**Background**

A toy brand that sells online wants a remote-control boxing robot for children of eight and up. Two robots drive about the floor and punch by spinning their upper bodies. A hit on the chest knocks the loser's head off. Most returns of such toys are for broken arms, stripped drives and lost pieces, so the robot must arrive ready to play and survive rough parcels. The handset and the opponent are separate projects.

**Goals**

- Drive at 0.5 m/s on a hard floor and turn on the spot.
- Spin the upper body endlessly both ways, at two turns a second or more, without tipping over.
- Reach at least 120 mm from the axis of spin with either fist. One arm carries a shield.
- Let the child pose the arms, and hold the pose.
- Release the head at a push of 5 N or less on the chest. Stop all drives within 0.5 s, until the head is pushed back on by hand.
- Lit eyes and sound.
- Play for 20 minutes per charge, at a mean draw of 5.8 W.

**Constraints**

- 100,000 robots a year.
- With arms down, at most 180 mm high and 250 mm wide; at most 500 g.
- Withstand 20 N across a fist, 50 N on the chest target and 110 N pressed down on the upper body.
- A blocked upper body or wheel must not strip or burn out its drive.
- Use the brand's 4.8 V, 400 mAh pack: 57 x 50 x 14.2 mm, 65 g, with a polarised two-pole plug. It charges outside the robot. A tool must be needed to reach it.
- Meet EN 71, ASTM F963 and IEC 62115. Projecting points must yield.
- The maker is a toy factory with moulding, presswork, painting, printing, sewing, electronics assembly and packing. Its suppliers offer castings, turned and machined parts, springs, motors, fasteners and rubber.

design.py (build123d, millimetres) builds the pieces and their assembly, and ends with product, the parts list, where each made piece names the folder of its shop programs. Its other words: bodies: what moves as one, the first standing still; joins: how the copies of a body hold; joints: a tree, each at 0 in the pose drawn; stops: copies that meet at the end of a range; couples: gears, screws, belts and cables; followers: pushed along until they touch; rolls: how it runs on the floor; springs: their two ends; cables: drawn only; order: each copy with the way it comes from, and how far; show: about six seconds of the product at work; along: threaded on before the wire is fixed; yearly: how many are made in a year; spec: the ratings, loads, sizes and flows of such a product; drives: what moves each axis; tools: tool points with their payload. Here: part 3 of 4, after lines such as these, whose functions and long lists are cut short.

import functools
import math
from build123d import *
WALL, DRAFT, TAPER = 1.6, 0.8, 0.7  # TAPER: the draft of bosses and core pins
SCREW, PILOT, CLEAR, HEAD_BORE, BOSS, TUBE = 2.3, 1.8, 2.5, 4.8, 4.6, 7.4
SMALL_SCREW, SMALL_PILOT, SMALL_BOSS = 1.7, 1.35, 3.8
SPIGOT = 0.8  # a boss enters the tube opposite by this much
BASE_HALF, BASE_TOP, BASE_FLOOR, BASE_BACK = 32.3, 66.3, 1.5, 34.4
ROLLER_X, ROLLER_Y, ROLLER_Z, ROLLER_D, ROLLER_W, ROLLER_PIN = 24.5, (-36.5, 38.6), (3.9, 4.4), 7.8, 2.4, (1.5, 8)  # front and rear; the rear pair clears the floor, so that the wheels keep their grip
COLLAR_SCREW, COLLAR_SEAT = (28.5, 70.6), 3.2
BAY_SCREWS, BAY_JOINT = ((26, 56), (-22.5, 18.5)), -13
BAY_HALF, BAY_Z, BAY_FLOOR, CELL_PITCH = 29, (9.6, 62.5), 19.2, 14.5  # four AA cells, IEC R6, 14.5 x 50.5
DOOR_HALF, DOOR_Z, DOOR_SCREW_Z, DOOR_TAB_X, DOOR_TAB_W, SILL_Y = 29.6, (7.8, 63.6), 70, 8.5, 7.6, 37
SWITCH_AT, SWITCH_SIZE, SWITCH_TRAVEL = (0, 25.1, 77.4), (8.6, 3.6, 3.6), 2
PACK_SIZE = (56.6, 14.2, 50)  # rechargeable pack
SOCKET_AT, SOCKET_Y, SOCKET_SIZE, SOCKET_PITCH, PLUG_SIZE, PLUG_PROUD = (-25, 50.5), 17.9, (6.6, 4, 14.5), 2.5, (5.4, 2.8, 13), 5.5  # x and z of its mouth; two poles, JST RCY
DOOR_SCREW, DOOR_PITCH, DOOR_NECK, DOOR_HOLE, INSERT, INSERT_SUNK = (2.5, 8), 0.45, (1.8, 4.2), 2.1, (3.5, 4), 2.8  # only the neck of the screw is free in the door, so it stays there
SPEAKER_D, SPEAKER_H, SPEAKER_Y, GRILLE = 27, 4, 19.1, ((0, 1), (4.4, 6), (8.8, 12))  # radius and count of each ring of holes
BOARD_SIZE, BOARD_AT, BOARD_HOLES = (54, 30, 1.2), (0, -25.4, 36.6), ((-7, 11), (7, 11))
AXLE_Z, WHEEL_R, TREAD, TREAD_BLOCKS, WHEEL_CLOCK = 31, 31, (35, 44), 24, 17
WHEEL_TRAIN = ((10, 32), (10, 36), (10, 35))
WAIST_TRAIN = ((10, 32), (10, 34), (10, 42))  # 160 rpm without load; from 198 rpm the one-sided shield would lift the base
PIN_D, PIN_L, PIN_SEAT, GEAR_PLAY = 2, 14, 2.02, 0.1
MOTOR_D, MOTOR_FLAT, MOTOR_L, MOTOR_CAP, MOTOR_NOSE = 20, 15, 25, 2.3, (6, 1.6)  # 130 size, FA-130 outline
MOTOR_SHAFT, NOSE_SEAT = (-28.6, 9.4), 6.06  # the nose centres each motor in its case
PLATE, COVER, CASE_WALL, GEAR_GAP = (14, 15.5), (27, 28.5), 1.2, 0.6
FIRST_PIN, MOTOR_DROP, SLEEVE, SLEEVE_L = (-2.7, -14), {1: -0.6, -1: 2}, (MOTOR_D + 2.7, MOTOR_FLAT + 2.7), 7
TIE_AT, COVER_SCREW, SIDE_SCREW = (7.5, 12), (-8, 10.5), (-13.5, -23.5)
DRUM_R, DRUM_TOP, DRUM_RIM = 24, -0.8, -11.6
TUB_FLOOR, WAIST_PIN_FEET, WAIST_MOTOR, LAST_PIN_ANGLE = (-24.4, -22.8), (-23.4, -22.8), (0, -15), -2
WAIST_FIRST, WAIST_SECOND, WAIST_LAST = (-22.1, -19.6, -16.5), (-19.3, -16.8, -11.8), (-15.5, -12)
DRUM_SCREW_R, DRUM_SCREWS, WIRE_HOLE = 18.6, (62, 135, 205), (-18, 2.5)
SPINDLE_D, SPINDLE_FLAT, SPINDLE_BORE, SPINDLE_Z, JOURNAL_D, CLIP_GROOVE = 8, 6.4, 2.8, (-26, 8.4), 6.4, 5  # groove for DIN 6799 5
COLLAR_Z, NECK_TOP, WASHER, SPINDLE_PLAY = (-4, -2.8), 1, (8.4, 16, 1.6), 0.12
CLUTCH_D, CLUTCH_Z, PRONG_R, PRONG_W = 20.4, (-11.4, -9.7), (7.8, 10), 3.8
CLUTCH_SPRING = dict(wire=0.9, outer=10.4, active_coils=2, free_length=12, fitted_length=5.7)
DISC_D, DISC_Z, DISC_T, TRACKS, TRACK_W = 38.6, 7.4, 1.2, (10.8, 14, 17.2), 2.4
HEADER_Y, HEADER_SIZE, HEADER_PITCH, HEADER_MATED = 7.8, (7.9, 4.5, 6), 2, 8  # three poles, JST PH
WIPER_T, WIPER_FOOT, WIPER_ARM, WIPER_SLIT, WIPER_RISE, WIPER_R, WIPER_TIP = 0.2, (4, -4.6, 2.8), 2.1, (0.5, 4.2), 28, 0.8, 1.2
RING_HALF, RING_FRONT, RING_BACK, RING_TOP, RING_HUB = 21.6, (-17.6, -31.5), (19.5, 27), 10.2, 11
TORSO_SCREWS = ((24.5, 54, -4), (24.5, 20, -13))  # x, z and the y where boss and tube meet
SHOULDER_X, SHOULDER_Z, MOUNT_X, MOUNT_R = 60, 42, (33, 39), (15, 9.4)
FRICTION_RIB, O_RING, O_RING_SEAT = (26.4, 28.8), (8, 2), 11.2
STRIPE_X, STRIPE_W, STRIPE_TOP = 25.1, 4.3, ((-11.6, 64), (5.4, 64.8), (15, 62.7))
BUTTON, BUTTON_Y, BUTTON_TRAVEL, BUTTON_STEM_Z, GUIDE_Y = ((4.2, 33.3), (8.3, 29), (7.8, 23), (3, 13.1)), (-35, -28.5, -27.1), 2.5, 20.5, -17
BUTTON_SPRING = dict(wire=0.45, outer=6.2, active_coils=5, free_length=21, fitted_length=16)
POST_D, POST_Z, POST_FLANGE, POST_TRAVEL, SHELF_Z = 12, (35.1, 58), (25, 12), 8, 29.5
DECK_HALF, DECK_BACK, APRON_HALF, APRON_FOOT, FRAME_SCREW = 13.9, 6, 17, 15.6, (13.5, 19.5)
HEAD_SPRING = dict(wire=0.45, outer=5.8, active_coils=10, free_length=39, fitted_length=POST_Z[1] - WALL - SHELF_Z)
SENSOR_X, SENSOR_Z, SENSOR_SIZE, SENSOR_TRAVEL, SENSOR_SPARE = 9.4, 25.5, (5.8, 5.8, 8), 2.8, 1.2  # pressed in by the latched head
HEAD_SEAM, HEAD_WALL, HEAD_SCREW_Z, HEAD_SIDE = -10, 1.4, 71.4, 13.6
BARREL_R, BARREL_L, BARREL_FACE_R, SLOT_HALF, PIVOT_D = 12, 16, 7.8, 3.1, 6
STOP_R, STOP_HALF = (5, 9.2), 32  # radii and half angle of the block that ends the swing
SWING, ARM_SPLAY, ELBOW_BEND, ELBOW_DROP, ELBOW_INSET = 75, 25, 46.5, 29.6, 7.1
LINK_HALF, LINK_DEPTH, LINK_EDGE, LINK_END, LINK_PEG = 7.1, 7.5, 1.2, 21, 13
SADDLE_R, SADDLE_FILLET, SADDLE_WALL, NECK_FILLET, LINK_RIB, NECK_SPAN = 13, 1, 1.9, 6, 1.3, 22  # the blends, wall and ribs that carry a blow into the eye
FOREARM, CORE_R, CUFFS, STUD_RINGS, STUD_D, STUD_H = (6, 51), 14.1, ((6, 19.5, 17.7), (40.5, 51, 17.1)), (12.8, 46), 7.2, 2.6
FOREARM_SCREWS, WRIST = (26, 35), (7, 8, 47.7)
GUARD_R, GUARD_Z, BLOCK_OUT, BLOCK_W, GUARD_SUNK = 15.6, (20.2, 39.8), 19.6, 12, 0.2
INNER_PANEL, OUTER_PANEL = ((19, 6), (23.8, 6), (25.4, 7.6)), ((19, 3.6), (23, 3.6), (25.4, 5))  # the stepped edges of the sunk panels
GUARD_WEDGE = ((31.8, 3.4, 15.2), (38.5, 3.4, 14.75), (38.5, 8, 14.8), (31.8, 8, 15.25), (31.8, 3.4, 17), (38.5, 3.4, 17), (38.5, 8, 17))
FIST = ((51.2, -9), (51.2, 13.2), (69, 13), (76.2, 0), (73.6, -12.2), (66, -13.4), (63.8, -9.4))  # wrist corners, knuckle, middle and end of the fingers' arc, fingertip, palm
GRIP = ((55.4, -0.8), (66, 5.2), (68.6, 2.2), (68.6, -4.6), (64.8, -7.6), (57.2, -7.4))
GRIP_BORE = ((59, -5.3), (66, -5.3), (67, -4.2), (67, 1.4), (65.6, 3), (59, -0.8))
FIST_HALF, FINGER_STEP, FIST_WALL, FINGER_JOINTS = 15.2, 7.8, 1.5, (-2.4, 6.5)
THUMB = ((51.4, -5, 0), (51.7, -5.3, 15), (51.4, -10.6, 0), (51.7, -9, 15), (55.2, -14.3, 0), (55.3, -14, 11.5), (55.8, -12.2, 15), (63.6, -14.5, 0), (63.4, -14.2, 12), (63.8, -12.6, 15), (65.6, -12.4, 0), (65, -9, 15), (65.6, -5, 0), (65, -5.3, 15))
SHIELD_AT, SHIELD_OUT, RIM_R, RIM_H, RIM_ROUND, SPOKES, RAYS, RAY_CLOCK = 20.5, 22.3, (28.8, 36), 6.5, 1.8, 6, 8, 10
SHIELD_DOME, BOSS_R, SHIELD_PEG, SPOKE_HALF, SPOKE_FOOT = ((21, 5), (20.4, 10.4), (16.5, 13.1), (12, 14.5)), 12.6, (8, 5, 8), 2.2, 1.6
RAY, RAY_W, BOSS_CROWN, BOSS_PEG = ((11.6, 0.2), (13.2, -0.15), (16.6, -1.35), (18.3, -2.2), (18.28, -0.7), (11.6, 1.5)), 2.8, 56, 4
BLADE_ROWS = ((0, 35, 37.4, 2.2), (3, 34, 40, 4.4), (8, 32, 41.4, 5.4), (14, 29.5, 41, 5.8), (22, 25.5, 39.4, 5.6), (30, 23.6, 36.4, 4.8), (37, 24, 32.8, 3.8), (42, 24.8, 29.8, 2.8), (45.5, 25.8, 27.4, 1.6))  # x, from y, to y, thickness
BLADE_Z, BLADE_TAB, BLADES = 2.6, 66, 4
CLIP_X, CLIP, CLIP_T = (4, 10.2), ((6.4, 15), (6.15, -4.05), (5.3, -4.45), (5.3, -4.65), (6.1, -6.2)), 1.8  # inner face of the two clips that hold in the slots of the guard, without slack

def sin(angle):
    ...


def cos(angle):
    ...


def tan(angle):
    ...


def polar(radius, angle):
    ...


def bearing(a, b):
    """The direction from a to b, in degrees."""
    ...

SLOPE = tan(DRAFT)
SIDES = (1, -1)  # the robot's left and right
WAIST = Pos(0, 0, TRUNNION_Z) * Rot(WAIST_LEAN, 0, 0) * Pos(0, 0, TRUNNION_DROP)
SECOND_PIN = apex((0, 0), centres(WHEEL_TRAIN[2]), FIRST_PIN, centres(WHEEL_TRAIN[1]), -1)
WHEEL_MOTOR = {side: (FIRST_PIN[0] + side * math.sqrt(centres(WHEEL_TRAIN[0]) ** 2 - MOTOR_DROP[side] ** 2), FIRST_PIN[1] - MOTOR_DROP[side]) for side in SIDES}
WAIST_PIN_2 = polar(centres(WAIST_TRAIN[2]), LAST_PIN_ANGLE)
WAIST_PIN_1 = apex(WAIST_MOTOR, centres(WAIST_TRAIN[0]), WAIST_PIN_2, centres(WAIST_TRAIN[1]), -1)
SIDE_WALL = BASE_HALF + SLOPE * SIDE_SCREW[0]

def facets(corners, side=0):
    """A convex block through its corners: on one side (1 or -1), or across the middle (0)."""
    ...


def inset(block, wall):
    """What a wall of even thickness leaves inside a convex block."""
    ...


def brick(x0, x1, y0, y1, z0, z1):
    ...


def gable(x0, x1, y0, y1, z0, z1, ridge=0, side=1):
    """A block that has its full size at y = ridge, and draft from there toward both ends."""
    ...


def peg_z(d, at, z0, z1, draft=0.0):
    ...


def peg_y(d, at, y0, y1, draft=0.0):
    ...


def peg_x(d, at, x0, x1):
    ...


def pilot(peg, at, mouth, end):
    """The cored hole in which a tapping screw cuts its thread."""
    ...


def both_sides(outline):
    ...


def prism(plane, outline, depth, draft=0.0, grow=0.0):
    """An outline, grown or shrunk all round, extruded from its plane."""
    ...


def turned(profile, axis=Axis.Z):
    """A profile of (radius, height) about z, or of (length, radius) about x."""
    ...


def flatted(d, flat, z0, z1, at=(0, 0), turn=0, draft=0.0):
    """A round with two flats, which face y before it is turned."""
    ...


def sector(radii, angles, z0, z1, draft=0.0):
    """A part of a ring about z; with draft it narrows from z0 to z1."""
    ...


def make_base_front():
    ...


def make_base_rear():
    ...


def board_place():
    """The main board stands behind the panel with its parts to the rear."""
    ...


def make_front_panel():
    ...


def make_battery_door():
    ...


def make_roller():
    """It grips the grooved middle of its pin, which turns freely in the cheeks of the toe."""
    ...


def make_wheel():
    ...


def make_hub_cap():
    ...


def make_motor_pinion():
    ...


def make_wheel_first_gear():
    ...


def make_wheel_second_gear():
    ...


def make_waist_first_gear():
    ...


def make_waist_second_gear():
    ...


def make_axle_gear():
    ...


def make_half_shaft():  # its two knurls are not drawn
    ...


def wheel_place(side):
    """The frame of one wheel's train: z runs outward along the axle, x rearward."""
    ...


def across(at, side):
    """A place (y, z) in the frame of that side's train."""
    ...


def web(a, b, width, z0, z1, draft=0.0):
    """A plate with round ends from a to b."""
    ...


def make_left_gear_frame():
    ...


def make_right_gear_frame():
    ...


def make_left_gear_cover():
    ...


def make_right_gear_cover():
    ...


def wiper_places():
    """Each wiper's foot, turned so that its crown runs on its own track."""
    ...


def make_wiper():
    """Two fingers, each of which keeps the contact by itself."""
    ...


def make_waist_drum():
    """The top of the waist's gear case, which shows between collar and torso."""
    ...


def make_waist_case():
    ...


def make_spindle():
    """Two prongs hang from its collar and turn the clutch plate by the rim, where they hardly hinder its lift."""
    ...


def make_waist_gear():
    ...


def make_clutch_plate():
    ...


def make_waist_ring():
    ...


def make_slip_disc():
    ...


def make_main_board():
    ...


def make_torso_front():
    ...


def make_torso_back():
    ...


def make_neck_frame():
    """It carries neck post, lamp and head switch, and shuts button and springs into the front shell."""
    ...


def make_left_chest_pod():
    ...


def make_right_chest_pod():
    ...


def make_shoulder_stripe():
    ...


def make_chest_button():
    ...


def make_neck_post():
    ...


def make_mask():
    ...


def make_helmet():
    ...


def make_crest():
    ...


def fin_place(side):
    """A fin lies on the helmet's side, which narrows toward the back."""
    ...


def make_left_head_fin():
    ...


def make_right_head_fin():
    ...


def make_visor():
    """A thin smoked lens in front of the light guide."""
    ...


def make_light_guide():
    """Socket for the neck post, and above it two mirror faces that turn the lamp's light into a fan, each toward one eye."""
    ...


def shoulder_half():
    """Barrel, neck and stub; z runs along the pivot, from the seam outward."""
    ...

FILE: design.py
def make_shoulder_front():
    top = BARREL_L - 3
    with BuildPart() as shoulder:
        add(shoulder_half())
        add(brick(-0.4, 0.4, -1.8, 1.8, BARREL_L - 1.7, BARREL_L), mode=Mode.SUBTRACT)
        # Pivot, with a spigot into the back half, and the cored stop block
        (inner, outer), stop, end = STOP_R, (180 - STOP_HALF, 180 + STOP_HALF), 0.3 - SLOT_HALF
        add([peg_z(PIVOT_D + 0.1, (0, 0), SLOT_HALF, -SLOT_HALF, TAPER), peg_z(PIVOT_D + 1.6, (0, 0), SLOT_HALF, top, -TAPER), peg_z(BOSS, (0, 0), -SLOT_HALF, -SLOT_HALF - SPIGOT)])
        add([sector(STOP_R, stop, SLOT_HALF, end, 0.5), sector((PIVOT_D / 2, outer + 0.2), (stop[0] - 3, stop[1] + 3), top, SLOT_HALF, TAPER)])
        add([sector(radii, (stop[0] + 12, stop[1] - 12), z, top - 0.2, 0.55) for radii, z in (((inner + 1.1, outer - 1.2), end), ((PIVOT_D / 2 + 0.3, inner), SLOT_HALF))], mode=Mode.SUBTRACT)
        add(pilot(peg_z, (0, 0), -SLOT_HALF - SPIGOT, top - 0.2), mode=Mode.SUBTRACT)
    return shoulder.part


def shoulder_well():
    return peg_z(HEAD_BORE, (0, 0), SLOT_HALF + SPIGOT + WALL, BARREL_L, -TAPER)


def make_shoulder_back():
    with BuildPart() as shoulder:
        add(shoulder_half())
        add(peg_z(TUBE + 0.4, (0, 0), SLOT_HALF, BARREL_L - 3, -TAPER))
        add([shoulder_well(), peg_z(CLEAR, (0, 0), 0, BARREL_L), peg_z(BOSS + 0.15, (0, 0), 0, SLOT_HALF + SPIGOT)], mode=Mode.SUBTRACT)
    return shoulder.part


LINK_KNEE = ELBOW_DROP - LINK_DEPTH * tan(ELBOW_BEND / 2)
LINK_LEAN = math.degrees(math.atan(ELBOW_INSET / LINK_KNEE))


def link_block(rows, width, side, widen=-SLOPE):
    """A block of the link through rows of (drop, y, bevel), drafted from y = 0."""
    return facets([(-ELBOW_INSET * min(drop / LINK_KNEE, 1) + way * (width + widen * abs(y) - bevel), y, -drop) for drop, y, bevel in rows for way in SIDES], side)


def along_forearm(length, up):
    """Drop and y of a point on the link's bent end."""
    return ELBOW_DROP + length * cos(ELBOW_BEND) - up * sin(ELBOW_BEND), -length * sin(ELBOW_BEND) - up * cos(ELBOW_BEND)


def link_pocket(side):
    front, half_width = WALL - LINK_DEPTH, LINK_HALF - WALL - 0.3
    end, y = along_forearm(LINK_END + 3, LINK_DEPTH - WALL)
    knee = LINK_KNEE + WALL * tan(ELBOW_BEND / 2)
    upper = link_block([(drop, y, (9 - y) * SLOPE) for y in (front, 9) for drop in (8, LINK_KNEE)], half_width + 0.35, side, 0)
    lower = link_block([(drop, y, (9 - y) * SLOPE) for drop, y in ((LINK_KNEE, front), (knee, front), (end, y), (end + 10, y), (end + 10, 9), (LINK_KNEE, 9))], half_width + 0.35, side, 0)
    rib = link_block([(drop, y, (y - front) * SLOPE) for drop, y in ((8, front), (8, LINK_DEPTH - 1), (SADDLE_R + 3, LINK_DEPTH - 1), (LINK_KNEE, 0), (LINK_KNEE, front))], LINK_RIB / 2 + 0.1, side, 0)
    return upper + lower - rib - peg_y(2 * (SADDLE_R + SADDLE_WALL), (0, 0), 9, front, -0.55)


def link_saddle():
    """The room for one half of the shoulder's barrel, blended into the face of the eye."""
    with BuildPart() as room:
        add(peg_z(2 * SADDLE_R, (0, 0), SLOT_HALF - 0.15, 9, -DRAFT))
        fillet(room.edges().sort_by(Axis.Z)[0], SADDLE_FILLET)
    return room.part

def arm_link(side):
    """The grey link: z is up the arm's plane, y along the pivot."""
    deep, edge = LINK_DEPTH, LINK_EDGE
    heel = 2 * ELBOW_DROP - LINK_KNEE
    section = ((-deep, edge), (edge - deep, 0), (0, 0), (deep, 0))
    lean = side * LINK_LEAN
    with BuildPart() as link:
        add(link_block([(drop, y, bevel) for drop in (7, LINK_KNEE) for y, bevel in section], LINK_HALF, side))
        crossing = ELBOW_DROP + deep / sin(ELBOW_BEND)
        add(link_block([*((LINK_KNEE, y, bevel) for y, bevel in section), (heel, deep, 0), (crossing, 0, 0), (*along_forearm(LINK_END, deep), edge), (*along_forearm(LINK_END, deep - edge * cos(ELBOW_BEND)), 0), (*along_forearm(LINK_END, -deep), 0)], LINK_HALF, side))
        add([Rot(way * 90, 0, 0) * link_saddle() for way in SIDES], mode=Mode.SUBTRACT)
        seam = [(0.3, 13), (0.3, 14.8), (1.7, 15.4), (1.7, 19), (0.3, 19.6), (0.3, 24)]
        add(Rot(0, lean, 0) * prism(Plane.XZ.offset(deep), [(side * x, -z) for x, z in seam] + [(side * (x - 0.6), -z) for x, z in seam[::-1]], -0.35), mode=Mode.SUBTRACT)
        # The eye with its knurled rim
        thick, rim = SLOT_HALF - 0.15, BARREL_R - 0.45
        with BuildSketch(Plane.XZ) as eye:
            Circle(rim)
            Polygon(*((side * (way * (LINK_HALF - 0.1) - ELBOW_INSET * drop / LINK_KNEE), -drop) for way, drop in ((1, 5), (-1, 5), (-1, 18), (1, 18))[::side]), align=None)
            fillet(eye.vertices().filter_by_position(Axis.Y, -rim, -6), NECK_FILLET)
        extrude(amount=thick, both=True)
        inward = 90 + side * (90 - ARM_SPLAY)
        first, last = sorted((inward + side * STOP_HALF, inward - side * (SWING + STOP_HALF)))
        radii = STOP_R[0] - 0.25, STOP_R[1] + 0.25
        recesses = [(last + 15, 270 - lean - NECK_SPAN), (270 - lean - NECK_SPAN + 14, 270 - lean + NECK_SPAN - 14), (270 - lean + NECK_SPAN, first + 345)]
        cuts = [sector(radii, (first, last), -thick, thick), *(sector((radii[0], rim - 1.4), angles, way * thick, way * 1.6, 2) for angles in recesses for way in SIDES)]
        add([Rot(90, 0, 0) * cut for cut in cuts], mode=Mode.SUBTRACT)
        with BuildSketch(Plane.XZ):
            with PolarLocations(rim, 22, 90 - 110, 220):
                RegularPolygon(0.7, 4)
            Circle(PIVOT_D / 2 + 0.15)
        extrude(amount=thick, both=True, mode=Mode.SUBTRACT)
        add(link_pocket(side), mode=Mode.SUBTRACT)
        drop, y = along_forearm(LINK_PEG, deep - WALL / 2)
        reach = (BOSS + 0.2 + WALL * tan(ELBOW_BEND)) * cos(ELBOW_BEND) / 2
        add(brick(-side * ELBOW_INSET - BOSS / 2 - 0.2, -side * ELBOW_INSET + BOSS / 2 + 0.2, y - 6, y + 6, -drop - reach, -drop + reach), mode=Mode.SUBTRACT)
    return link.part


def make_left_link():
    return arm_link(1)


def make_right_link():
    return arm_link(-1)


def forearm_body(wall=0.0):
    """x runs from the elbow to the wrist, y outward."""
    (a0, a1, big), (b0, b1, small) = CUFFS
    profile = [(a0, 0), (a0, big - 1.2), (a0 + 1.2, big), (a1 - 2.2, big), (a1 - 0.6, big - 1.3), (a1, CORE_R), (b0, CORE_R), (b0 + 0.3, small - 0.7), (b0 + 1, small), (b1 - 0.9, small), (b1, small - 0.9), (b1, 0)]
    if wall:
        profile = [(a0, 0), (a0, big - wall), (a1 - 3.2, big - wall), (a1 - wall, CORE_R - wall), (b0 + wall, CORE_R - wall), (b0 + wall + 0.6, small - wall), (b1, small - wall), (b1, 0)]
    ends = facets([(x, y, z) for z, less in ((-1, -SLOPE), (20, 20 * SLOPE)) for x in (a0 + wall + less, b1 - wall - less) for y in (-20, 20)], 1)
    return turned(profile, Axis.X) & ends


def forearm_room():
    width, height, inner = WRIST
    with BuildPart() as room:
        add(forearm_body(1.5))
        add(shield_peg(CORE_R - 3, CORE_R + 0.1, 0))  # steadies the tip of the shield's peg
        for x0, x1, w, h in ((0, 9, LINK_HALF + 0.1, LINK_DEPTH + 0.1), (inner, 55, width + 0.1, height + 0.1)):
            add(facets([(x, y * (w + (h - z) * SLOPE), z) for x in (x0, x1) for z in (-1, h) for y in SIDES], 1))
    return room.part


def forearm_half():
    with BuildPart() as arm:
        add(forearm_body())
        ball = (STUD_D**2 / 4 + STUD_H**2) / (2 * STUD_H)
        for x, (_, _, radius) in zip(STUD_RINGS, CUFFS):
            for angle in range(45 * (x > STUD_RINGS[0]), 181, 45):
                y, z = polar(radius + STUD_H - ball - 0.1, angle)
                with Locations((x, y, z)):
                    Sphere(ball, rotation=(90, 0, 30))
                if angle % 90:  # a tail down the pull keeps the stud free of the mould
                    add(peg_z(2 * ball - 0.02, (x, y), z, z - 5, -1))
        wrist, radius = CUFFS[1][0], CUFFS[1][2]
        add(facets([(x, y, z) for x, y, z in ((wrist, 13, 0), (wrist + 0.2, 13, 6.4), (wrist, radius + 1.6, 0), (wrist + 0.2, radius + 1.4, 4.6), (FOREARM[1], radius + 1.2, 0), (FOREARM[1] - 0.2, radius + 1, 4.6), (FOREARM[1], 13, 0), (FOREARM[1] - 0.2, 13, 6.4))], 1))
        add(brick(-10, 70, -30, 30, -30, 0), mode=Mode.SUBTRACT)
        add(forearm_room(), mode=Mode.SUBTRACT)
        # The peg through the link with its gusset, and the rib round the end of the link
        inside = forearm_body(0.75)
        add(peg_z(BOSS - 0.2, (LINK_PEG, 0), 0.1, 18, -TAPER) & inside)
        add(facets([(x, y * (0.6 + (z - LINK_DEPTH) * SLOPE), z) for x in (FOREARM[0] + 1, LINK_END - 1.4) for y in SIDES for z in (LINK_DEPTH + 0.15, 18)], 1) & inside)
        add(pilot(peg_z, (LINK_PEG, 0), 0, 16), mode=Mode.SUBTRACT)
        rib = facets([(LINK_END - 1.4 + x * (0.6 + z * SLOPE), y, z) for x in SIDES for y in (-15, 15) for z in (0, 15)], 1)
        add((rib & inside) - facets([(x, y * (LINK_HALF - 0.1 + (LINK_DEPTH - z) * SLOPE), z) for x in (10, 30) for z in (-1, LINK_DEPTH + 0.1) for y in SIDES], 1))
    return arm.part


def make_forearm_half():
    with BuildPart() as arm:
        add(forearm_half())
        for x in FOREARM_SCREWS:
            add(peg_z(BOSS, (x, 0), -3, 15, -TAPER) & peg_x(2 * CORE_R - 1, (0, 0), 0, 60))
            add(pilot(peg_z, (x, 0), -3, CORE_R - 1.5), mode=Mode.SUBTRACT)
    return arm.part


def forearm_wells():
    return [peg_z(HEAD_BORE, (x, 0), -3 - WALL, -16, -TAPER) for x in FOREARM_SCREWS]


def make_forearm_cover():
    with BuildPart() as arm:
        add(mirror(forearm_half(), Plane.XY, mode=Mode.PRIVATE))
        for x in FOREARM_SCREWS:
            add(peg_z(TUBE, (x, 0), SPIGOT - 3, -15, -TAPER) & peg_x(2 * CORE_R - 1, (0, 0), 0, 60))
            add([peg_z(CLEAR, (x, 0), -3, -16), peg_z(BOSS + 0.2, (x, 0), -3, 0)], mode=Mode.SUBTRACT)
        add(forearm_wells(), mode=Mode.SUBTRACT)
    return arm.part


def guard_half(edge):
    """Half of the sleeve between the cuffs, on the side y > 0."""
    start, end = GUARD_Z
    line = edge[-1][0]
    panel = prism(Plane.XY.offset(-20), [*edge, (line, 20), (edge[0][0], 20)], 40)
    floor = [(0, GUARD_R - GUARD_SUNK), (line - 0.6, GUARD_R - GUARD_SUNK), (line - 0.3, GUARD_R - 0.52), (line + 0.1, GUARD_R + 0.1)]
    with BuildPart() as guard:
        add(turned([(start, CORE_R + 0.05), (start + 0.1, GUARD_R), (end - 0.1, GUARD_R), (end, CORE_R + 0.05)], Axis.X))
        add(gable(start, end, 0, 30, -30, 30), mode=Mode.INTERSECT)
        add(panel - turned([*floor, (line + 0.1, 0), (0, 0)], Axis.X), mode=Mode.SUBTRACT)
    return guard.part


def make_inner_guard():
    return guard_half(INNER_PANEL)


def guard_slot(side):
    with BuildPart() as slot:
        with BuildSketch(Plane.XY.offset(side * (BLOCK_W / 2 - 0.9))):
            with Locations((sum(GUARD_Z) / 2, BLOCK_OUT - 2.5)):
                SlotOverall(13, 2.2)
        extrude(amount=side * 50)
    return slot.part


def shield_peg(y0, y1, play):
    length, width, _ = SHIELD_PEG
    with BuildPart() as peg:
        with BuildSketch(Plane.XZ.offset(-y0)):
            with Locations((sum(GUARD_Z) / 2, 0)):
                SlotOverall(length + play, width + play)
        extrude(amount=y0 - y1)
    return peg.part


def make_outer_guard():
    start, end = GUARD_Z
    with BuildPart() as guard:
        add(guard_half(OUTER_PANEL))
        add([facets([(x, y, side * z) for x, y, z in GUARD_WEDGE], 1) for side in SIDES], mode=Mode.SUBTRACT)
        add(facets([(x, y, way * z) for y, less, z in ((12, 0.3, BLOCK_W / 2 + 0.2), (BLOCK_OUT - 0.8, 0.5, BLOCK_W / 2), (BLOCK_OUT, 1.3, BLOCK_W / 2 - 0.8)) for x in (start + less, end - less) for way in SIDES], 1))
        add(peg_x(2 * CORE_R + 0.1, (0, 0), 0, 60), mode=Mode.SUBTRACT)
        add([gable(x - 1.4, x + 1.4, 12, BLOCK_OUT - WALL, -3.4, 3.4, ridge=12) for x in (start + 3.3, end - 3.3)], mode=Mode.SUBTRACT)
        add([shield_peg(12, BLOCK_OUT, 0.1), *(guard_slot(side) for side in SIDES)], mode=Mode.SUBTRACT)
    return guard.part


def fist_outline(z, less):
    wrist_in, wrist_out, knuckle, middle, end, tip, palm = FIST
    with BuildSketch(Plane.XY.offset(z)) as outline:
        with BuildLine():
            Polyline(end, tip, palm, wrist_in, wrist_out, knuckle)
            ThreePointArc(knuckle, middle, end)
        make_face()
        if less:
            offset(amount=-less, kind=Kind.INTERSECTION)
    return outline.sketch


def fist_body(wall=0.0):
    """Two fingers' worth of fist, from the seam upward; the outer finger is the shorter."""
    rows = ((0, 0.6), (0.7, 0), (FINGER_STEP - 0.9, 0.2), (FINGER_STEP, 1.3), (FIST_HALF - 1.4, 1.55), (FIST_HALF, 2.9)) if not wall else ((0, wall + 0.2), (FINGER_STEP - 2, wall + 0.35), (FINGER_STEP - 0.6, wall + 1.3), (FIST_HALF - wall - 0.6, wall + 1.55), (FIST_HALF - wall, wall + 2.2))
    with BuildPart() as body:
        for z, less in rows[1:] if not wall else rows:
            add(fist_outline(z * (z > 1 or wall > 0), less))
        loft(ruled=True)
    return body.part


def grip_hole():
    """The hollow between thumb and first finger."""
    return prism(Plane.XY.offset(FIST_HALF + 1), GRIP, 2 - FIST_HALF, draft=DRAFT, grow=0.1)


def fist_room(thumb):
    width, height, inner = WRIST
    with BuildPart() as room:
        add(fist_body(FIST_WALL))
        if thumb:
            add(inset(facets([(x, y, z or -3) for x, y, z in THUMB], 1), FIST_WALL) - brick(0, 99, -30, 30, -9, 0))
            add(prism(Plane.XY.offset(1.6), GRIP, FIST_HALF, draft=-DRAFT, grow=FIST_WALL - 0.1), mode=Mode.SUBTRACT)
        sleeve = GRIP_BORE if thumb else [(x, y - 6 * (y < -4)) for x, y in GRIP_BORE]
        add(prism(Plane.XY, sleeve, FIST_HALF, draft=-DRAFT, grow=FIST_WALL - 0.2), mode=Mode.SUBTRACT)
        add(facets([(x, y * (width - 1.5 - z * SLOPE), z) for x in (inner - 1, 53.6) for z in (0, height - 1.5) for y in SIDES], 1))
    return room.part


def fist_half(thumb, up):
    width, height, inner = WRIST
    with BuildPart() as fist:
        add(fist_body())
        add(facets([(x, y, z) for x, y, z in ((FIST[1][0], 12, 0), (FIST[1][0] + 0.2, 11.5, 11), (FIST[1][0], 16.4, 0), (FIST[1][0] + 0.1, 16.2, 4.6), (59, 15.8, 0), (58.8, 15.7, 3.6), (63, 13, 0), (55, 12, 10))], 1))
        add(facets(THUMB, 1) if thumb else prism(Plane.XY, [(x, y) for x, y, z in THUMB if not z], 1.6, draft=25))
        # Neck and flange of the wrist
        add(facets([(x, y * (width - z * SLOPE), z) for x in (inner + 1, 53) for z in (0, height) for y in SIDES], 1))
        add(facets([(x, y * (width + 2.4 - z * SLOPE), z) for z in (0, height + 2.4) for x in (inner + z * SLOPE, FOREARM[1] - 1.55 - z * SLOPE) for y in SIDES], 1))
        add([fist_room(thumb), grip_hole()] if thumb else fist_room(thumb), mode=Mode.SUBTRACT)
        add(prism(Plane.XY, GRIP_BORE, FIST_HALF, draft=-DRAFT), mode=Mode.SUBTRACT)
        # Creases in the end face of the fist, and across the finger joints
        for a, b in (((66, 4), (68.4, 13)), ((68.5, -2), (77, -2.6))):
            add(web(a, b, 0.7, FIST_HALF - 0.4, FIST_HALF + 1), mode=Mode.SUBTRACT)
        add([brick(70, 80, y - 0.3, y + 0.3, 0, FIST_HALF - 0.2) - Pos(-0.35, 0, 0) * fist_body() for y in FINGER_JOINTS], mode=Mode.SUBTRACT)
        if up < 0:
            mirror(about=Plane.XY, mode=Mode.REPLACE)
    return fist.part


def make_left_fist_top():
    return fist_half(True, 1)


def make_left_fist_bottom():
    return fist_half(False, -1)


def make_right_fist_top():
    return fist_half(True, -1)


def make_right_fist_bottom():
    return fist_half(False, 1)


# ---------------------------------------------------------------- shield


def shield_dome(wall=0.0):
    (r0, z0), (r1, z1), middle, (r3, z3) = SHIELD_DOME
    with BuildPart() as body:
        with BuildSketch(Plane.XZ):
            with BuildLine():
                crown = ThreePointArc((r1 - wall, z1 - wall * 0.6), (middle[0] - wall * 0.4, middle[1] - wall), (r3, z3 - wall))
                Polyline(crown @ 1, (0, z3 - wall), (0, z0), (r0 - wall, z0), crown @ 0)
            make_face()
        revolve(axis=Axis.Z)
    return body.part


def blade_tabs(grow=0.0):
    return [Rot(0, 0, BLADE_TAB + 90 * k) * brick(RIM_R[0] + 1.7 + (0.1 - grow), RIM_R[1] + 1, -4 - grow, 4 + grow, 0, BLADE_Z + 0.4) for k in range(BLADES)]


def shield_post():
    """Where the post stands, which plugs into the guard."""
    return sum(GUARD_Z) / 2 - SHIELD_AT, BLOCK_OUT - SHIELD_OUT


def oval(x, length, width, z0, z1, draft=0.0):
    with BuildPart() as body:
        with BuildSketch(Plane.XY.offset(z0)):
            with Locations((x, 0)):
                SlotOverall(length, width)
        extrude(amount=abs(z1 - z0), dir=(0, 0, math.copysign(1, z1 - z0)), taper=draft)
    return body.part


def shield_core():
    x, seat = shield_post()
    return oval(x, SHIELD_PEG[0] - 2, SHIELD_PEG[1] - 2, SHIELD_DOME[3][1], seat - SHIELD_PEG[2] + WALL, TAPER)


def clip_block(outline, side):
    (start, end), low = CLIP_X, CLIP[-1][1]
    taper = facets([(x, y, z) for z, more in ((low, 0), (low + 25, 25 * SLOPE)) for x in (start - more, end + more) for y in (-10, 10)], 1)
    return prism(Plane.YZ, [(side * y, z) for y, z in outline][::side], end + 1) & taper


def clip_windows():
    """The mould reaches the barbs through these; the boss covers them."""
    (_, top), _, (tip, level) = CLIP[:3]
    return [clip_block([*CLIP[:3], (tip - 0.2, level), (tip - 0.45, top)], side) for side in SIDES]


def make_shield():
    inner, outer = RIM_R
    x, seat = shield_post()
    length, width, depth = SHIELD_PEG
    with BuildPart() as shield:
        add(turned([(inner, 0), (outer, 0), (outer - 0.1, RIM_H - 0.5), (inner + 0.1, RIM_H)]))
        fillet(shield.edges().filter_by(GeomType.CIRCLE).sort_by(Axis.Z)[-2:], RIM_ROUND)
        add(shield_dome())
        spoke = facets([(r, y * w, z + dz) for r, z in ((SHIELD_DOME[0][0] - 1.2, SHIELD_DOME[0][1]), (inner + 1, SPOKE_FOOT)) for dz, w in ((0, SPOKE_HALF), (3.2, SPOKE_HALF - 0.2)) for y in SIDES], 1)
        with PolarLocations(0, SPOKES):
            add(spoke)
        # Cored from behind; the post, hollow from the front, and the clips
        add([shield_dome(WALL), turned([(inner + 1.7, 0), (outer - 1.7, 0), (outer - 1.9, RIM_H - 2), (inner + 1.9, RIM_H - 2)]), *blade_tabs(0.1)], mode=Mode.SUBTRACT)
        add(oval(x, length + 2.6, width + 2.6, SHIELD_DOME[3][1], seat, TAPER) & (shield_dome(WALL / 2) + peg_z(36, (0, 0), -10, 6)))
        add(oval(x, length, width, seat, seat - depth, 0.55))
        chamfer(shield.faces().sort_by(Axis.Z)[0].edges(), 0.4)
        (root, top), (toe, end) = CLIP[0], CLIP[-1]
        add([clip_block([*CLIP, (toe + CLIP_T - 0.1, end), (root + CLIP_T + 0.1, top)], side) & (shield_dome(WALL / 2) + peg_z(36, (0, 0), -10, 6)) for side in SIDES])
        add([*clip_windows(), shield_core(), peg_z(4.1, (-BOSS_PEG, 0), 10, 20)], mode=Mode.SUBTRACT)
    return shield.part


def make_shield_boss():
    seat = SHIELD_DOME[3][1]
    with BuildPart() as boss:
        add(turned([(0, seat), (BOSS_R, seat), (BOSS_R - 0.05, seat + 1.2), (BOSS_R - 2.2, seat + 3.4), (0, seat + 3.4)]))
        with Locations((0, 0, seat + 3.1 - BOSS_CROWN)):
            Sphere(BOSS_CROWN, rotation=(90, 0, 0), mode=Mode.INTERSECT)
        ray = prism(Plane.XZ.offset(-RAY_W / 2), [(r, seat + z) for r, z in RAY], RAY_W)
        with PolarLocations(0, RAYS):
            add(ray)
        add(peg_z(4, polar(-BOSS_PEG, -RAY_CLOCK), seat - 2.5, seat))
    return boss.part


def make_shield_blade():
    with BuildPart() as blade:
        for x, y0, y1, thick in BLADE_ROWS:
            with BuildSketch(Plane((x, (y0 + y1) / 2, BLADE_Z), x_dir=(0, 1, 0), z_dir=(1, 0, 0))):
                Ellipse((y1 - y0) / 2, thick / 2) if y1 - y0 > thick else Ellipse((y1 - y0) / 2 + 0.05, (y1 - y0) / 2)
        loft()
        add(peg_z(2 * RIM_R[1] + 0.1, (0, 0), -5, 10), mode=Mode.SUBTRACT)
        add(blade_tabs()[0] & brick(0, 40, 0, 40, BLADE_Z - 1.4, 10))
    return blade.part


# ---------------------------------------------------------------- bought parts and springs


def make_screw(d, length):
    """A pan-head screw for plastics."""
    head, high = 0.95 * d, 0.83 * d
    return turned([(0, -length), (0.1 * d, -length), (d / 2, 0.8 * d - length), (d / 2, 0), (head, 0), (head, 0.58 * high), (0.63 * d, high), (0, high)])


def make_pin(d, length):
    with BuildPart() as pin:
        add(peg_z(d, (0, 0), 0, length))
        chamfer(pin.edges().filter_by(GeomType.CIRCLE), d / 10)
    return pin.part


def make_spring(spring):  # the room that the coil takes
    with BuildPart() as coil:
        add(peg_z(spring["outer"], (0, 0), 0, spring["fitted_length"]))
        Hole(spring["outer"] / 2 - spring["wire"])
    return coil.part


def make_motor():
    """A 130-size motor without its rotor; its face lies at z = 0, and its two tags stand toward +x."""
    with BuildPart() as motor:
        add([flatted(MOTOR_D, MOTOR_FLAT, -MOTOR_L, 0), peg_z(10, (0, 0), -MOTOR_L - MOTOR_CAP, 0), peg_z(MOTOR_NOSE[0], (0, 0), 0, MOTOR_NOSE[1])])
        add([brick(8, MOTOR_D / 2 + 1, y - 0.8, y + 0.8, 1.3 - MOTOR_L, 1.7 - MOTOR_L) for y in (-2.5, 2.5)])
        add([peg_z(13.4, (0, 0), 4 - MOTOR_L, -2), peg_z(2.06, (0, 0), -MOTOR_L - MOTOR_CAP, MOTOR_NOSE[1])], mode=Mode.SUBTRACT)
    return motor.part


def make_motor_rotor():
    with BuildPart() as rotor:
        add([peg_z(2, (0, 0), *MOTOR_SHAFT), peg_z(12.6, (0, 0), 4.1 - MOTOR_L, -2.1)])
    return rotor.part


def make_battery_pack():
    width, depth, height = PACK_SIZE
    with BuildPart() as pack:
        with BuildSketch():
            SlotOverall(width, depth)
        extrude(amount=height)
        fillet(pack.edges().filter_by(Plane.XY), 0.8)
    return pack.part


def make_battery_socket():
    """Its mouth lies at z = 0 and faces up."""
    width, depth, length = SOCKET_SIZE
    with BuildPart() as socket:
        add(brick(-width / 2, width / 2, -depth / 2, depth / 2, -length, 0))
        add(battery_plug(0.02), mode=Mode.SUBTRACT)
    return socket.part


def battery_plug(less=0.0):
    """Two bevelled edges let it in one way round only."""
    width, depth = (size / 2 - less for size in PLUG_SIZE[:2])
    outline = both_sides(((width, -depth), (width, depth - 0.7), (width - 0.7, depth)))
    return prism(Plane.XY.offset(PLUG_PROUD), outline, -PLUG_SIZE[2])


def make_battery_plug():
    return battery_plug()


def make_torso_socket():
    width, depth, height = HEADER_SIZE
    with BuildPart() as socket:
        add(brick(-width / 2, width / 2, -depth / 2, depth / 2, 0, height))
        add(torso_plug(0.02), mode=Mode.SUBTRACT)
    return socket.part


def torso_plug(less=0.0):
    """Its rib lets it in one way round only."""
    width, depth = (size / 2 - 0.6 - less for size in HEADER_SIZE[:2])
    with BuildPart() as plug:
        add([brick(-width, width, -depth, depth, 1.6, HEADER_MATED), brick(less - 1, 1 - less, 0, HEADER_SIZE[1] / 2, 3, HEADER_MATED)])
        add(brick(-HEADER_SIZE[0] / 2, HEADER_SIZE[0] / 2, -depth, depth, HEADER_MATED - 0.8, HEADER_MATED))
    return plug.part


def make_torso_plug():
    return torso_plug()


def make_door_screw():
    (d, length), (neck, free) = DOOR_SCREW, DOOR_NECK
    return turned([(0, -length), (d / 2 - 0.3, -length), (d / 2, 0.3 - length), (d / 2, -free), (neck / 2, -free), (neck / 2, 0), (d, 0), (d, 0.9), (0.58 * d, 2.1), (0, 2.1)])


def make_door_insert():
    with BuildPart() as insert:
        add(peg_z(INSERT[0], (0, 0), 0, -INSERT[1]))
        Hole(DOOR_SCREW[0] / 2)
    return insert.part


def make_speaker():
    return turned([(0, 0.8), (SPEAKER_D / 2 - 1.5, 0.8), (SPEAKER_D / 2 - 1.5, 0), (SPEAKER_D / 2, 0), (SPEAKER_D / 2, 2), (7.5, 2.8), (7.5, SPEAKER_H), (0, SPEAKER_H)])


def make_power_switch():
    width, depth, height = SWITCH_SIZE
    with BuildPart() as switch:
        add(brick(-width / 2, width / 2, -depth / 2, depth / 2, 0, height))
        add([brick(x - 0.25, x + 0.25, -0.2, 0.2, -2.4, 0) for x in (-2.5, 0, 2.5)])
        add([brick(-2.8, 2.8, -1.25, 1.25, 1.2, height - 0.5), brick(-1.8, 1.8, -0.8, 0.8, 2, height)], mode=Mode.SUBTRACT)
    return switch.part


def make_power_switch_slider():
    with BuildPart() as slider:
        add([brick(-0.8, 2.8, -1.2, 1.2, 1.25, SWITCH_SIZE[2] - 0.55), brick(0.25, 1.75, -0.75, 0.75, 2, SWITCH_SIZE[2] + 4.6)])
    return slider.part


def make_head_switch():
    width, depth, height = SENSOR_SIZE
    with BuildPart() as switch:
        add(brick(-width / 2, width / 2, -depth / 2, depth / 2, 0, height))
        add([brick(x - 0.3, x + 0.3, 0, depth / 2 + 2, 0.3, 0.6) for x in (-1.5, 1.5)])
        add([peg_z(3.6, (0, 0), 2 - SENSOR_SPARE, 3 + SENSOR_TRAVEL), peg_z(2.1, (0, 0), 1, height)], mode=Mode.SUBTRACT)
    return switch.part


def make_head_switch_button():
    with BuildPart() as button:
        add([peg_z(3.5, (0, 0), 2, 3), peg_z(2, (0, 0), 3, POST_Z[0] - SENSOR_Z)])
    return button.part


def make_lamp():
    with BuildPart() as lamp:
        add([peg_z(3.8, (0, 0), 0, 1), peg_z(3, (0, 0), 1, 5.16), brick(-1.5, 1.5, -0.25, 0.25, -4, 0)])
        fillet(lamp.edges().sort_by(Axis.Z)[-1], 1.4)
    return lamp.part


def make_thrust_washer():
    with BuildPart() as washer:
        add(peg_z(WASHER[1], (0, 0), 0, WASHER[2]))
        Hole(WASHER[0] / 2)
    return washer.part


def make_clip():
    with BuildPart() as clip:
        add(peg_z(11, (0, 0), 0, 0.7))
        add([peg_z(CLIP_GROOVE, (0, 0), 0, 1), brick(0, 7, -2.05, 2.05, 0, 1)], mode=Mode.SUBTRACT)
    return clip.part


def make_friction_ring():
    with BuildPart() as ring:
        Torus(sum(O_RING) / 2, O_RING[1] / 2)
    return ring.part


# ---------------------------------------------------------------- places


def facing(at, way):
    """A place whose z points that way."""
    return Location(Plane(at, z_dir=way))


def mesh(driver_at, driver_turn, follower_at, stage):
    """How far the follower is turned, so that a gap takes the driver's tooth."""
    line = bearing(driver_at, follower_at)
    return line + 180 - 180 / stage[1] - (driver_turn - line) * stage[0] / stage[1]


def train(frame, axes, stages):
    """The places of pinion, first, second and last gear."""
    turns = [0]
    for k in (2, 1, 0):
        turns.insert(0, mesh(axes[k + 1], turns[0], axes[k], stages[k][::-1]))
    return [frame * Location(at, turn) for at, turn in zip(axes, turns)]


def shoulder_place(side):
    return WAIST * Pos(side * SHOULDER_X, 0, SHOULDER_Z)


def link_place(side):
    return shoulder_place(side) * Rot(0, -side * ARM_SPLAY, 0)


def forearm_place(side):
    """x runs to the fist and y outward; on the right arm z points away from the thumb."""
    along, up = (0, -sin(ELBOW_BEND), -cos(ELBOW_BEND)), Vector(0, -cos(ELBOW_BEND), sin(ELBOW_BEND))
    return link_place(side) * Location(Plane((-side * ELBOW_INSET, 0, -ELBOW_DROP), x_dir=along, z_dir=up * side))


WHEEL_GEARS = {side: train(wheel_place(side), [across(at, side) for at in (WHEEL_MOTOR[side], FIRST_PIN, SECOND_PIN, (0, 0))], WHEEL_TRAIN) for side in SIDES}
WAIST_GEARS = train(WAIST, [WAIST_MOTOR, WAIST_PIN_1, WAIST_PIN_2, (0, 0)], WAIST_TRAIN)
MOTORS = [*(wheel_place(side) * Location((*across(WHEEL_MOTOR[side], side), PLATE[0]), side * 90) for side in SIDES), WAIST * Pos(*WAIST_MOTOR, TUB_FLOOR[0])]
WHEELS = [wheel_place(side) * Rot(0, 0, side * WHEEL_CLOCK) for side in SIDES]
ROLLERS = [(side * ROLLER_X, y, z) for y, z in zip(ROLLER_Y, ROLLER_Z) for side in SIDES]
SHOULDERS = {way: [shoulder_place(side) * Location(Plane((0, 0, 0), x_dir=(side, 0, 0), z_dir=(0, way, 0))) for side in SIDES] for way in SIDES}
SHIELD = forearm_place(-1) * Location(Plane((SHIELD_AT, SHIELD_OUT, 0), x_dir=(1, 0, 0), z_dir=(0, 1, 0)))
SOCKET = Pos(SOCKET_AT[0], SOCKET_Y, SOCKET_AT[1])
HEADER = WAIST * Pos(0, HEADER_Y, DISC_Z + DISC_T)
SPEAKER = Pos(0, SPEAKER_Y, BASE_FLOOR + WALL + SPEAKER_Y * SLOPE) * Rot(DRAFT, 0, 0)
SENSOR = WAIST * Pos(SENSOR_X, 0, SENSOR_Z)
LAMP_Z = SHELF_Z - WALL - 1
BACK = (0, 1, 0)

if __name__ == "__main__":
    screw, small_screw, long_screw = make_screw(SCREW, 8), make_screw(SMALL_SCREW, 5), make_screw(SCREW, 12)
    wheel, hub_cap, roller, roller_pin, gear_pin = make_wheel(), make_hub_cap(), make_roller(), make_pin(*ROLLER_PIN), make_pin(PIN_D, PIN_L)
    motor, rotor, pinion, half_shaft = make_motor(), make_motor_rotor(), make_motor_pinion(), make_half_shaft()
    first_gear, second_gear, axle_gear = make_wheel_first_gear(), make_wheel_second_gear(), make_axle_gear()
    wiper, stripe, friction_ring, blade = make_wiper(), make_shoulder_stripe(), make_friction_ring(), make_shield_blade()
    shoulder_front, shoulder_back = make_shoulder_front(), make_shoulder_back()
    forearm, forearm_cover, inner_guard, outer_guard = make_forearm_half(), make_forearm_cover(), make_inner_guard(), make_outer_guard()
    assembly = Compound(children=[
        make_base_front(),  # Base front-1
        make_base_rear(),  # Base rear-1
        make_front_panel(),  # Front panel-1
        make_battery_door(),  # Battery door-1
        *[facing(at, (1, 0, 0)) * roller for at in ROLLERS],  # Roller
        *[facing(at, (1, 0, 0)) * Pos(0, 0, -ROLLER_PIN[1] / 2) * roller_pin for at in ROLLERS],  # Roller pin
        *[place * wheel for place in WHEELS],  # Wheel
        *[place * hub_cap for place in WHEELS],  # Hub cap
        wheel_place(1) * make_left_gear_frame(),  # Left gear frame-1
        wheel_place(-1) * make_right_gear_frame(),  # Right gear frame-1
        wheel_place(1) * make_left_gear_cover(),  # Left gear cover-1
        wheel_place(-1) * make_right_gear_cover(),  # Right gear cover-1
        *[place * motor for place in MOTORS],  # Motor
        *[place * rotor for place in MOTORS],  # Motor rotor
        *[gears[0] * Pos(0, 0, z) * pinion for gears, z in ((WHEEL_GEARS[1], PLATE[0]), (WHEEL_GEARS[-1], PLATE[0]), (WAIST_GEARS, TUB_FLOOR[0]))],  # Motor pinion
        *[WHEEL_GEARS[side][1] * first_gear for side in SIDES],  # Wheel first gear
        *[WHEEL_GEARS[side][2] * second_gear for side in SIDES],  # Wheel second gear
        *[WHEEL_GEARS[side][3] * axle_gear for side in SIDES],  # Axle gear
        *[wheel_place(side) * half_shaft for side in SIDES],  # Half shaft
        *[WHEEL_GEARS[side][k] * Pos(0, 0, PLATE[0] + z) * gear_pin for side in SIDES for k, z in ((1, -1), (2, 0.5))],  # Gear pin
        *[WAIST_GEARS[k] * Pos(0, 0, z) * gear_pin for k, z in zip((1, 2), WAIST_PIN_FEET)],  # Gear pin
        WAIST * make_waist_case(),  # Waist case-1
        WAIST * make_waist_drum(),  # Waist drum-1
        WAIST_GEARS[1] * make_waist_first_gear(),  # Waist first gear-1
        WAIST_GEARS[2] * make_waist_second_gear(),  # Waist second gear-1
        WAIST_GEARS[3] * make_waist_gear(),  # Waist gear-1
        WAIST * make_spindle(),  # Spindle-1
        WAIST * make_clutch_plate(),  # Clutch plate-1

        WAIST * Pos(0, 0, CLUTCH_Z[1]) * make_spring(CLUTCH_SPRING),  # Clutch spring-1
        WAIST * Pos(0, 0, WAIST_LAST[0] - 0.7) * make_clip(),  # Spindle clip-1
        WAIST * Pos(0, 0, NECK_TOP) * make_thrust_washer(),  # Thrust washer-1
        *[WAIST * place * wiper for place in wiper_places()],  # Wiper
        WAIST * Pos(0, 0, DISC_Z) * make_slip_disc(),  # Slip disc-1
        HEADER * make_torso_socket(),  # Torso socket-1
        HEADER * make_torso_plug(),  # Torso plug-1
        WAIST * make_waist_ring(),  # Waist ring-1
        board_place() * make_main_board(),  # Main board-1
        SPEAKER * make_speaker(),  # Speaker-1
        Pos(SWITCH_AT) * make_power_switch(),  # Power switch-1
        Pos(SWITCH_AT) * make_power_switch_slider(),  # Power switch slider-1
        Pos(0, BAY_FLOOR + 0.8 + PACK_SIZE[1] / 2, BAY_Z[0]) * make_battery_pack(),  # Battery pack-1
        SOCKET * make_battery_socket(),  # Battery socket-1
        SOCKET * make_battery_plug(),  # Battery plug-1
        WAIST * make_torso_front(),  # Torso front-1
        WAIST * make_torso_back(),  # Torso back-1
        WAIST * make_left_chest_pod(),  # Left chest pod-1
        WAIST * make_right_chest_pod(),  # Right chest pod-1
        *[WAIST * Pos(side * STRIPE_X, 0, 0) * stripe for side in SIDES],  # Shoulder stripe
        WAIST * make_chest_button(),  # Chest button-1
        WAIST * facing((0, GUIDE_Y, BUTTON_STEM_Z), (0, -1, 0)) * make_spring(BUTTON_SPRING),  # Button spring-1
        WAIST * make_neck_frame(),  # Neck frame-1
        WAIST * make_neck_post(),  # Neck post-1
        WAIST * Pos(0, 0, SHELF_Z) * make_spring(HEAD_SPRING),  # Head spring-1
        WAIST * Pos(0, 0, LAMP_Z) * make_lamp(),  # Lamp-1
        SENSOR * make_head_switch(),  # Head switch-1
        SENSOR * make_head_switch_button(),  # Head switch button-1
        WAIST * make_mask(),  # Mask-1
        WAIST * make_helmet(),  # Helmet-1
        WAIST * make_visor(),  # Visor-1
        WAIST * make_light_guide(),  # Light guide-1
        WAIST * make_crest(),  # Crest-1
        WAIST * fin_place(1) * make_left_head_fin(),  # Left head fin-1
        WAIST * fin_place(-1) * make_right_head_fin(),  # Right head fin-1
        *[place * shoulder_front for place in SHOULDERS[-1]],  # Shoulder front
        *[place * shoulder_back for place in SHOULDERS[1]],  # Shoulder back
        *[WAIST * facing((side * sum(FRICTION_RIB) / 2, 0, SHOULDER_Z), (1, 0, 0)) * friction_ring for side in SIDES],  # Friction ring
        link_place(1) * make_left_link(),  # Left link-1
        link_place(-1) * make_right_link(),  # Right link-1
        *[forearm_place(side) * forearm for side in SIDES],  # Forearm half
        *[forearm_place(side) * forearm_cover for side in SIDES],  # Forearm cover
        *[forearm_place(side) * outer_guard for side in SIDES],  # Outer guard
        *[forearm_place(side) * Rot(180, 0, 0) * inner_guard for side in SIDES],  # Inner guard
        forearm_place(1) * make_left_fist_top(),  # Left fist top-1
        forearm_place(1) * make_left_fist_bottom(),  # Left fist bottom-1
        forearm_place(-1) * make_right_fist_top(),  # Right fist top-1
        forearm_place(-1) * make_right_fist_bottom(),  # Right fist bottom-1
        SHIELD * make_shield(),  # Shield-1
        SHIELD * Rot(0, 0, RAY_CLOCK) * make_shield_boss(),  # Shield boss-1
        *[SHIELD * Rot(0, 0, 90 * k) * blade for k in range(BLADES)],  # Shield blade
        *[facing((side * COLLAR_SCREW[0], COLLAR_SEAT, COLLAR_SCREW[1]), BACK) * screw for side in SIDES],  # Base screw
        *[facing((x, y, z), BACK) * screw for (x, z), y in zip(BAY_SCREWS, (BAY_JOINT + WALL, BAY_FLOOR - 1.6))],  # Base screw
        facing((0, BASE_BACK - INSERT_SUNK, DOOR_SCREW_Z), BACK) * make_door_insert(),  # Door insert-1
        facing((0, BASE_BACK + WALL, DOOR_SCREW_Z), BACK) * make_door_screw(),  # Door screw-1
        wheel_place(1) * Pos(*TIE_AT, WALL) * screw,  # Case screw-1
        *[wheel_place(side) * Pos(*across(COVER_SCREW, side), COVER[1]) * screw for side in SIDES],  # Case screw
        *[WAIST * facing((*polar(DRUM_SCREW_R, angle), DRUM_RIM - WALL), (0, 0, -1)) * screw for angle in DRUM_SCREWS],  # Case screw
        *[wheel_place(side) * Pos(*across(SIDE_SCREW, side), SIDE_WALL + 0.03) * long_screw for side in SIDES],  # Side screw
        WAIST * Pos(0, 0, RING_TOP) * screw,  # Spindle screw-1
        *[WAIST * facing((side * x, joint + WALL, z), BACK) * screw for x, z, joint in TORSO_SCREWS for side in SIDES],  # Torso screw
        *[WAIST * facing((side * FRAME_SCREW[0], GUIDE_Y + SPIGOT + WALL, FRAME_SCREW[1]), BACK) * screw for side in SIDES],  # Frame screw
        WAIST * facing((0, HEAD_SEAM + WALL, HEAD_SCREW_Z), BACK) * screw,  # Head screw-1
        *[place * Pos(0, 0, SLOT_HALF + SPIGOT + WALL) * screw for place in SHOULDERS[1]],  # Shoulder screw
        *[forearm_place(side) * facing((x, 0, -3 - WALL), (0, 0, -1)) * screw for side in SIDES for x in FOREARM_SCREWS],  # Forearm screw
        *[WAIST * place * Pos(0, 0, WIPER_T) * small_screw for place in wiper_places()],  # Wiper screw
        *[board_place() * Pos(*at, BOARD_SIZE[2]) * small_screw for at in BOARD_HOLES],  # Board screw
    ])

YELLOW, BLACK, GREY, WHITE = "#e3cf12 plastic", "#141414 plastic", "#a3a5a7 plastic", "#ecebe4 plastic"


def made(material, finish, *names, **more):
    return {name: {"folder": name.lower().replace(" ", "_"), "material": material, "finish": finish, **more} for name in names}


def bought(what, *names, **more):
    return {name: {"bought": what, **more} for name in names}


PIECES = {
    **made("ABS", BLACK, "Base front", "Base rear", "Battery door", "Wheel", "Waist drum", "Waist case", "Left gear frame", "Right gear frame", "Left gear cover", "Right gear cover", "Left chest pod", "Right chest pod", "Shoulder stripe",
           "Chest button", "Neck frame", "Crest", "Forearm half", "Forearm cover", "Left fist top", "Left fist bottom", "Right fist top", "Right fist bottom"),
    **made("ABS", YELLOW, "Front panel", "Torso front", "Torso back", "Mask", "Helmet", "Shoulder front", "Shoulder back", "Outer guard", "Inner guard", "Shield"),
    **made("ABS", GREY, "Waist ring", "Left link", "Right link", "Shield boss"),
    **made("PVC", BLACK, "Hub cap", "Left head fin", "Right head fin"),  # a soft grade, like the blades
    **made("PVC", GREY, "Shield blade"),
    **made("PC", "#2a2a30 plastic", "Visor"),  # smoked: its thin wall looks dark, and passes 70% of the light
    **made("PC", "clear", "Light guide"),
    **made("acetal (POM)", GREY, "Roller"),
    **made("acetal (POM)", YELLOW, "Neck post"),
    **made("acetal (POM)", WHITE, "Motor pinion", "Wheel first gear", "Wheel second gear", "Axle gear", "Waist first gear", "Waist second gear", "Waist gear", "Spindle", "Clutch plate"),
    **made("cold-heading steel C10C", "zinc steel", "Half shaft"),
    **made("spring steel", "spring steel", "Clutch spring", "Button spring", "Head spring"),
    **made("phosphor bronze", "nickel", "Wiper", flexible=True),
    **made("FR4", "green", "Main board", "Slip disc"),
    **bought("TAPPING 2.3x8", "Base screw", "Case screw", "Spindle screw", "Torso screw", "Frame screw", "Head screw", "Shoulder screw", "Forearm screw"),
    **bought("TAPPING 2.3x12", "Side screw"),
    **bought("TAPPING 1.7x5", "Wiper screw", "Board screw"),
    **bought("captive pan head screw M2.5 x 8 with a necked shank", "Door screw", finish="zinc steel", material="steel", grams=0.4,
             threads=[{"male": True, "d": DOOR_SCREW[0], "pitch": DOOR_PITCH, "from": [0, 0, -DOOR_NECK[1]], "to": [0, 0, -DOOR_SCREW[1]]}]),
    **bought("INSERT M2.5x4", "Door insert"),
    **bought("ISO2338 2x14", "Gear pin"),
    **bought("centre-grooved pin ISO 8742 1.5 x 8", "Roller pin", finish="zinc steel", material="steel", grams=0.1),  # drawn without its grooves
    **bought("DIN6799 5", "Spindle clip"),
    **bought("NYLON M8", "Thrust washer"),
    **bought("ORING 8x2", "Friction ring"),
    **bought("LED 3", "Lamp"),
    **bought("130 brushed DC motor 4.8 V 0.8 A stall, with suppression capacitors", "Motor", finish="zinc steel", material="steel", grams=11),
    **bought("130 brushed DC motor 4.8 V 0.8 A stall, with suppression capacitors", "Motor rotor", finish="steel", material="steel", grams=6),
    **bought("NiMH battery pack 4.8 V 400 mAh, four AA cells and a resettable fuse in shrink sleeve", "Battery pack", finish="#2f8f4e plastic", material="steel", grams=65),
    **bought("battery socket on a lead, JST RCY 2 pole 3 A, polarised", "Battery socket", finish="#c0281e plastic", material="PA6", grams=0.3),
    **bought("battery plug JST RCY 2 pole 3 A, polarised", "Battery plug", finish="#c0281e plastic", material="PA6", grams=0.2),
    **bought("header JST PH 3 pole 2 A", "Torso socket", finish=WHITE, material="PA6", grams=0.2),
    **bought("plug JST PH 3 pole 2 A", "Torso plug", finish=WHITE, material="PA6", grams=0.1),
    **bought("speaker 27 mm 8 ohm 0.5 W", "Speaker", finish="zinc steel", material="steel", grams=5),
    **bought("slide switch SS12D00, SPDT 50 V 0.5 A", "Power switch", finish="zinc steel", material="steel", grams=0.4),
    **bought("slide switch SS12D00, SPDT 50 V 0.5 A", "Power switch slider", finish=BLACK, material="PA6", grams=0.1),
    **bought("detector switch 5 V 10 mA, normally open, closes after 0.8 of its 4 mm travel", "Head switch", "Head switch button", finish=BLACK, material="PA6", grams=0.2),
}


def spot(place, *point):
    return [round(v, 3) for v in (place * Pos(*point)).position]


def way(place, *vector):
    return [round(v, 6) for v in (place * Pos(*vector)).position - place.position]


def copies(number, *names):
    return [f"{name}-{number}" for name in names]


def several(name, *numbers):
    return [f"{name}-{number}" for number in numbers]


def put(what, start=None, travel=30, **more):
    return {"put": [what] if isinstance(what, str) else what, **({"from": list(start), "travel": travel} if start else {}), **more}


def group(name, *steps):
    return {"group": name, "steps": list(steps)}


def against(vector):
    return [-v for v in vector]


def hinge(name, on, place, axis=(0, 0, 1), **more):
    return {"name": name, "type": "hinge", "on": on, "moves": name, "at": spot(place, 0, 0, 0), "axis": way(place, *axis), **more}


def slide(name, on, place, axis, travel, **more):
    return {**hinge(name, on, place, axis, **more), "type": "slide", "range": [0, travel]}


def wire(colour, body, *corners):
    """An insulated lead, 1 mm thick, that runs straight from corner to corner and round each in a bend."""
    points = [Vector(corner) for corner in corners]
    runs = [b - a for a, b in zip(points, points[1:])]
    room = [run.length * (0.95 if k in (0, len(runs) - 1) else 0.49) for k, run in enumerate(runs)]
    through = [(points[0], runs[0])]
    for k, corner in enumerate(points[1:-1]):
        reach = min(WIRE_BEND * tan(runs[k].get_angle(runs[k + 1]) / 2), *room[k : k + 2])
        through += [(corner + run.normalized() * reach * sign, run) for sign, run in zip((-1, 1), runs[k : k + 2])]
    through.append((points[-1], runs[-1]))
    return {"d": 1, "finish": f"{colour} plastic", "through": [[body, [round(v, 3) for v in point], [round(v, 4) for v in run.normalized()]] for point, run in through]}


UP, REAR, FRONT, ABOVE = way(WAIST, 0, 0, 1), way(WAIST, 0, 1, 0), (0, -1, 0), (0, 0, 1)
HANDS = (("left", 1, 1), ("right", -1, 2))  # name, side and the number of its copies
TRAINS = (  # name, driven joint, stages, places, and the copies from pinion to last gear
    *((hand, f"{hand} wheel", WHEEL_TRAIN, WHEEL_GEARS[side], copies(n, "Motor pinion", "Wheel first gear", "Wheel second gear", "Axle gear")) for hand, side, n in HANDS),
    ("waist", "waist", WAIST_TRAIN, WAIST_GEARS, ["Motor pinion-3", *copies(1, "Waist first gear", "Waist second gear", "Waist gear")]),
)
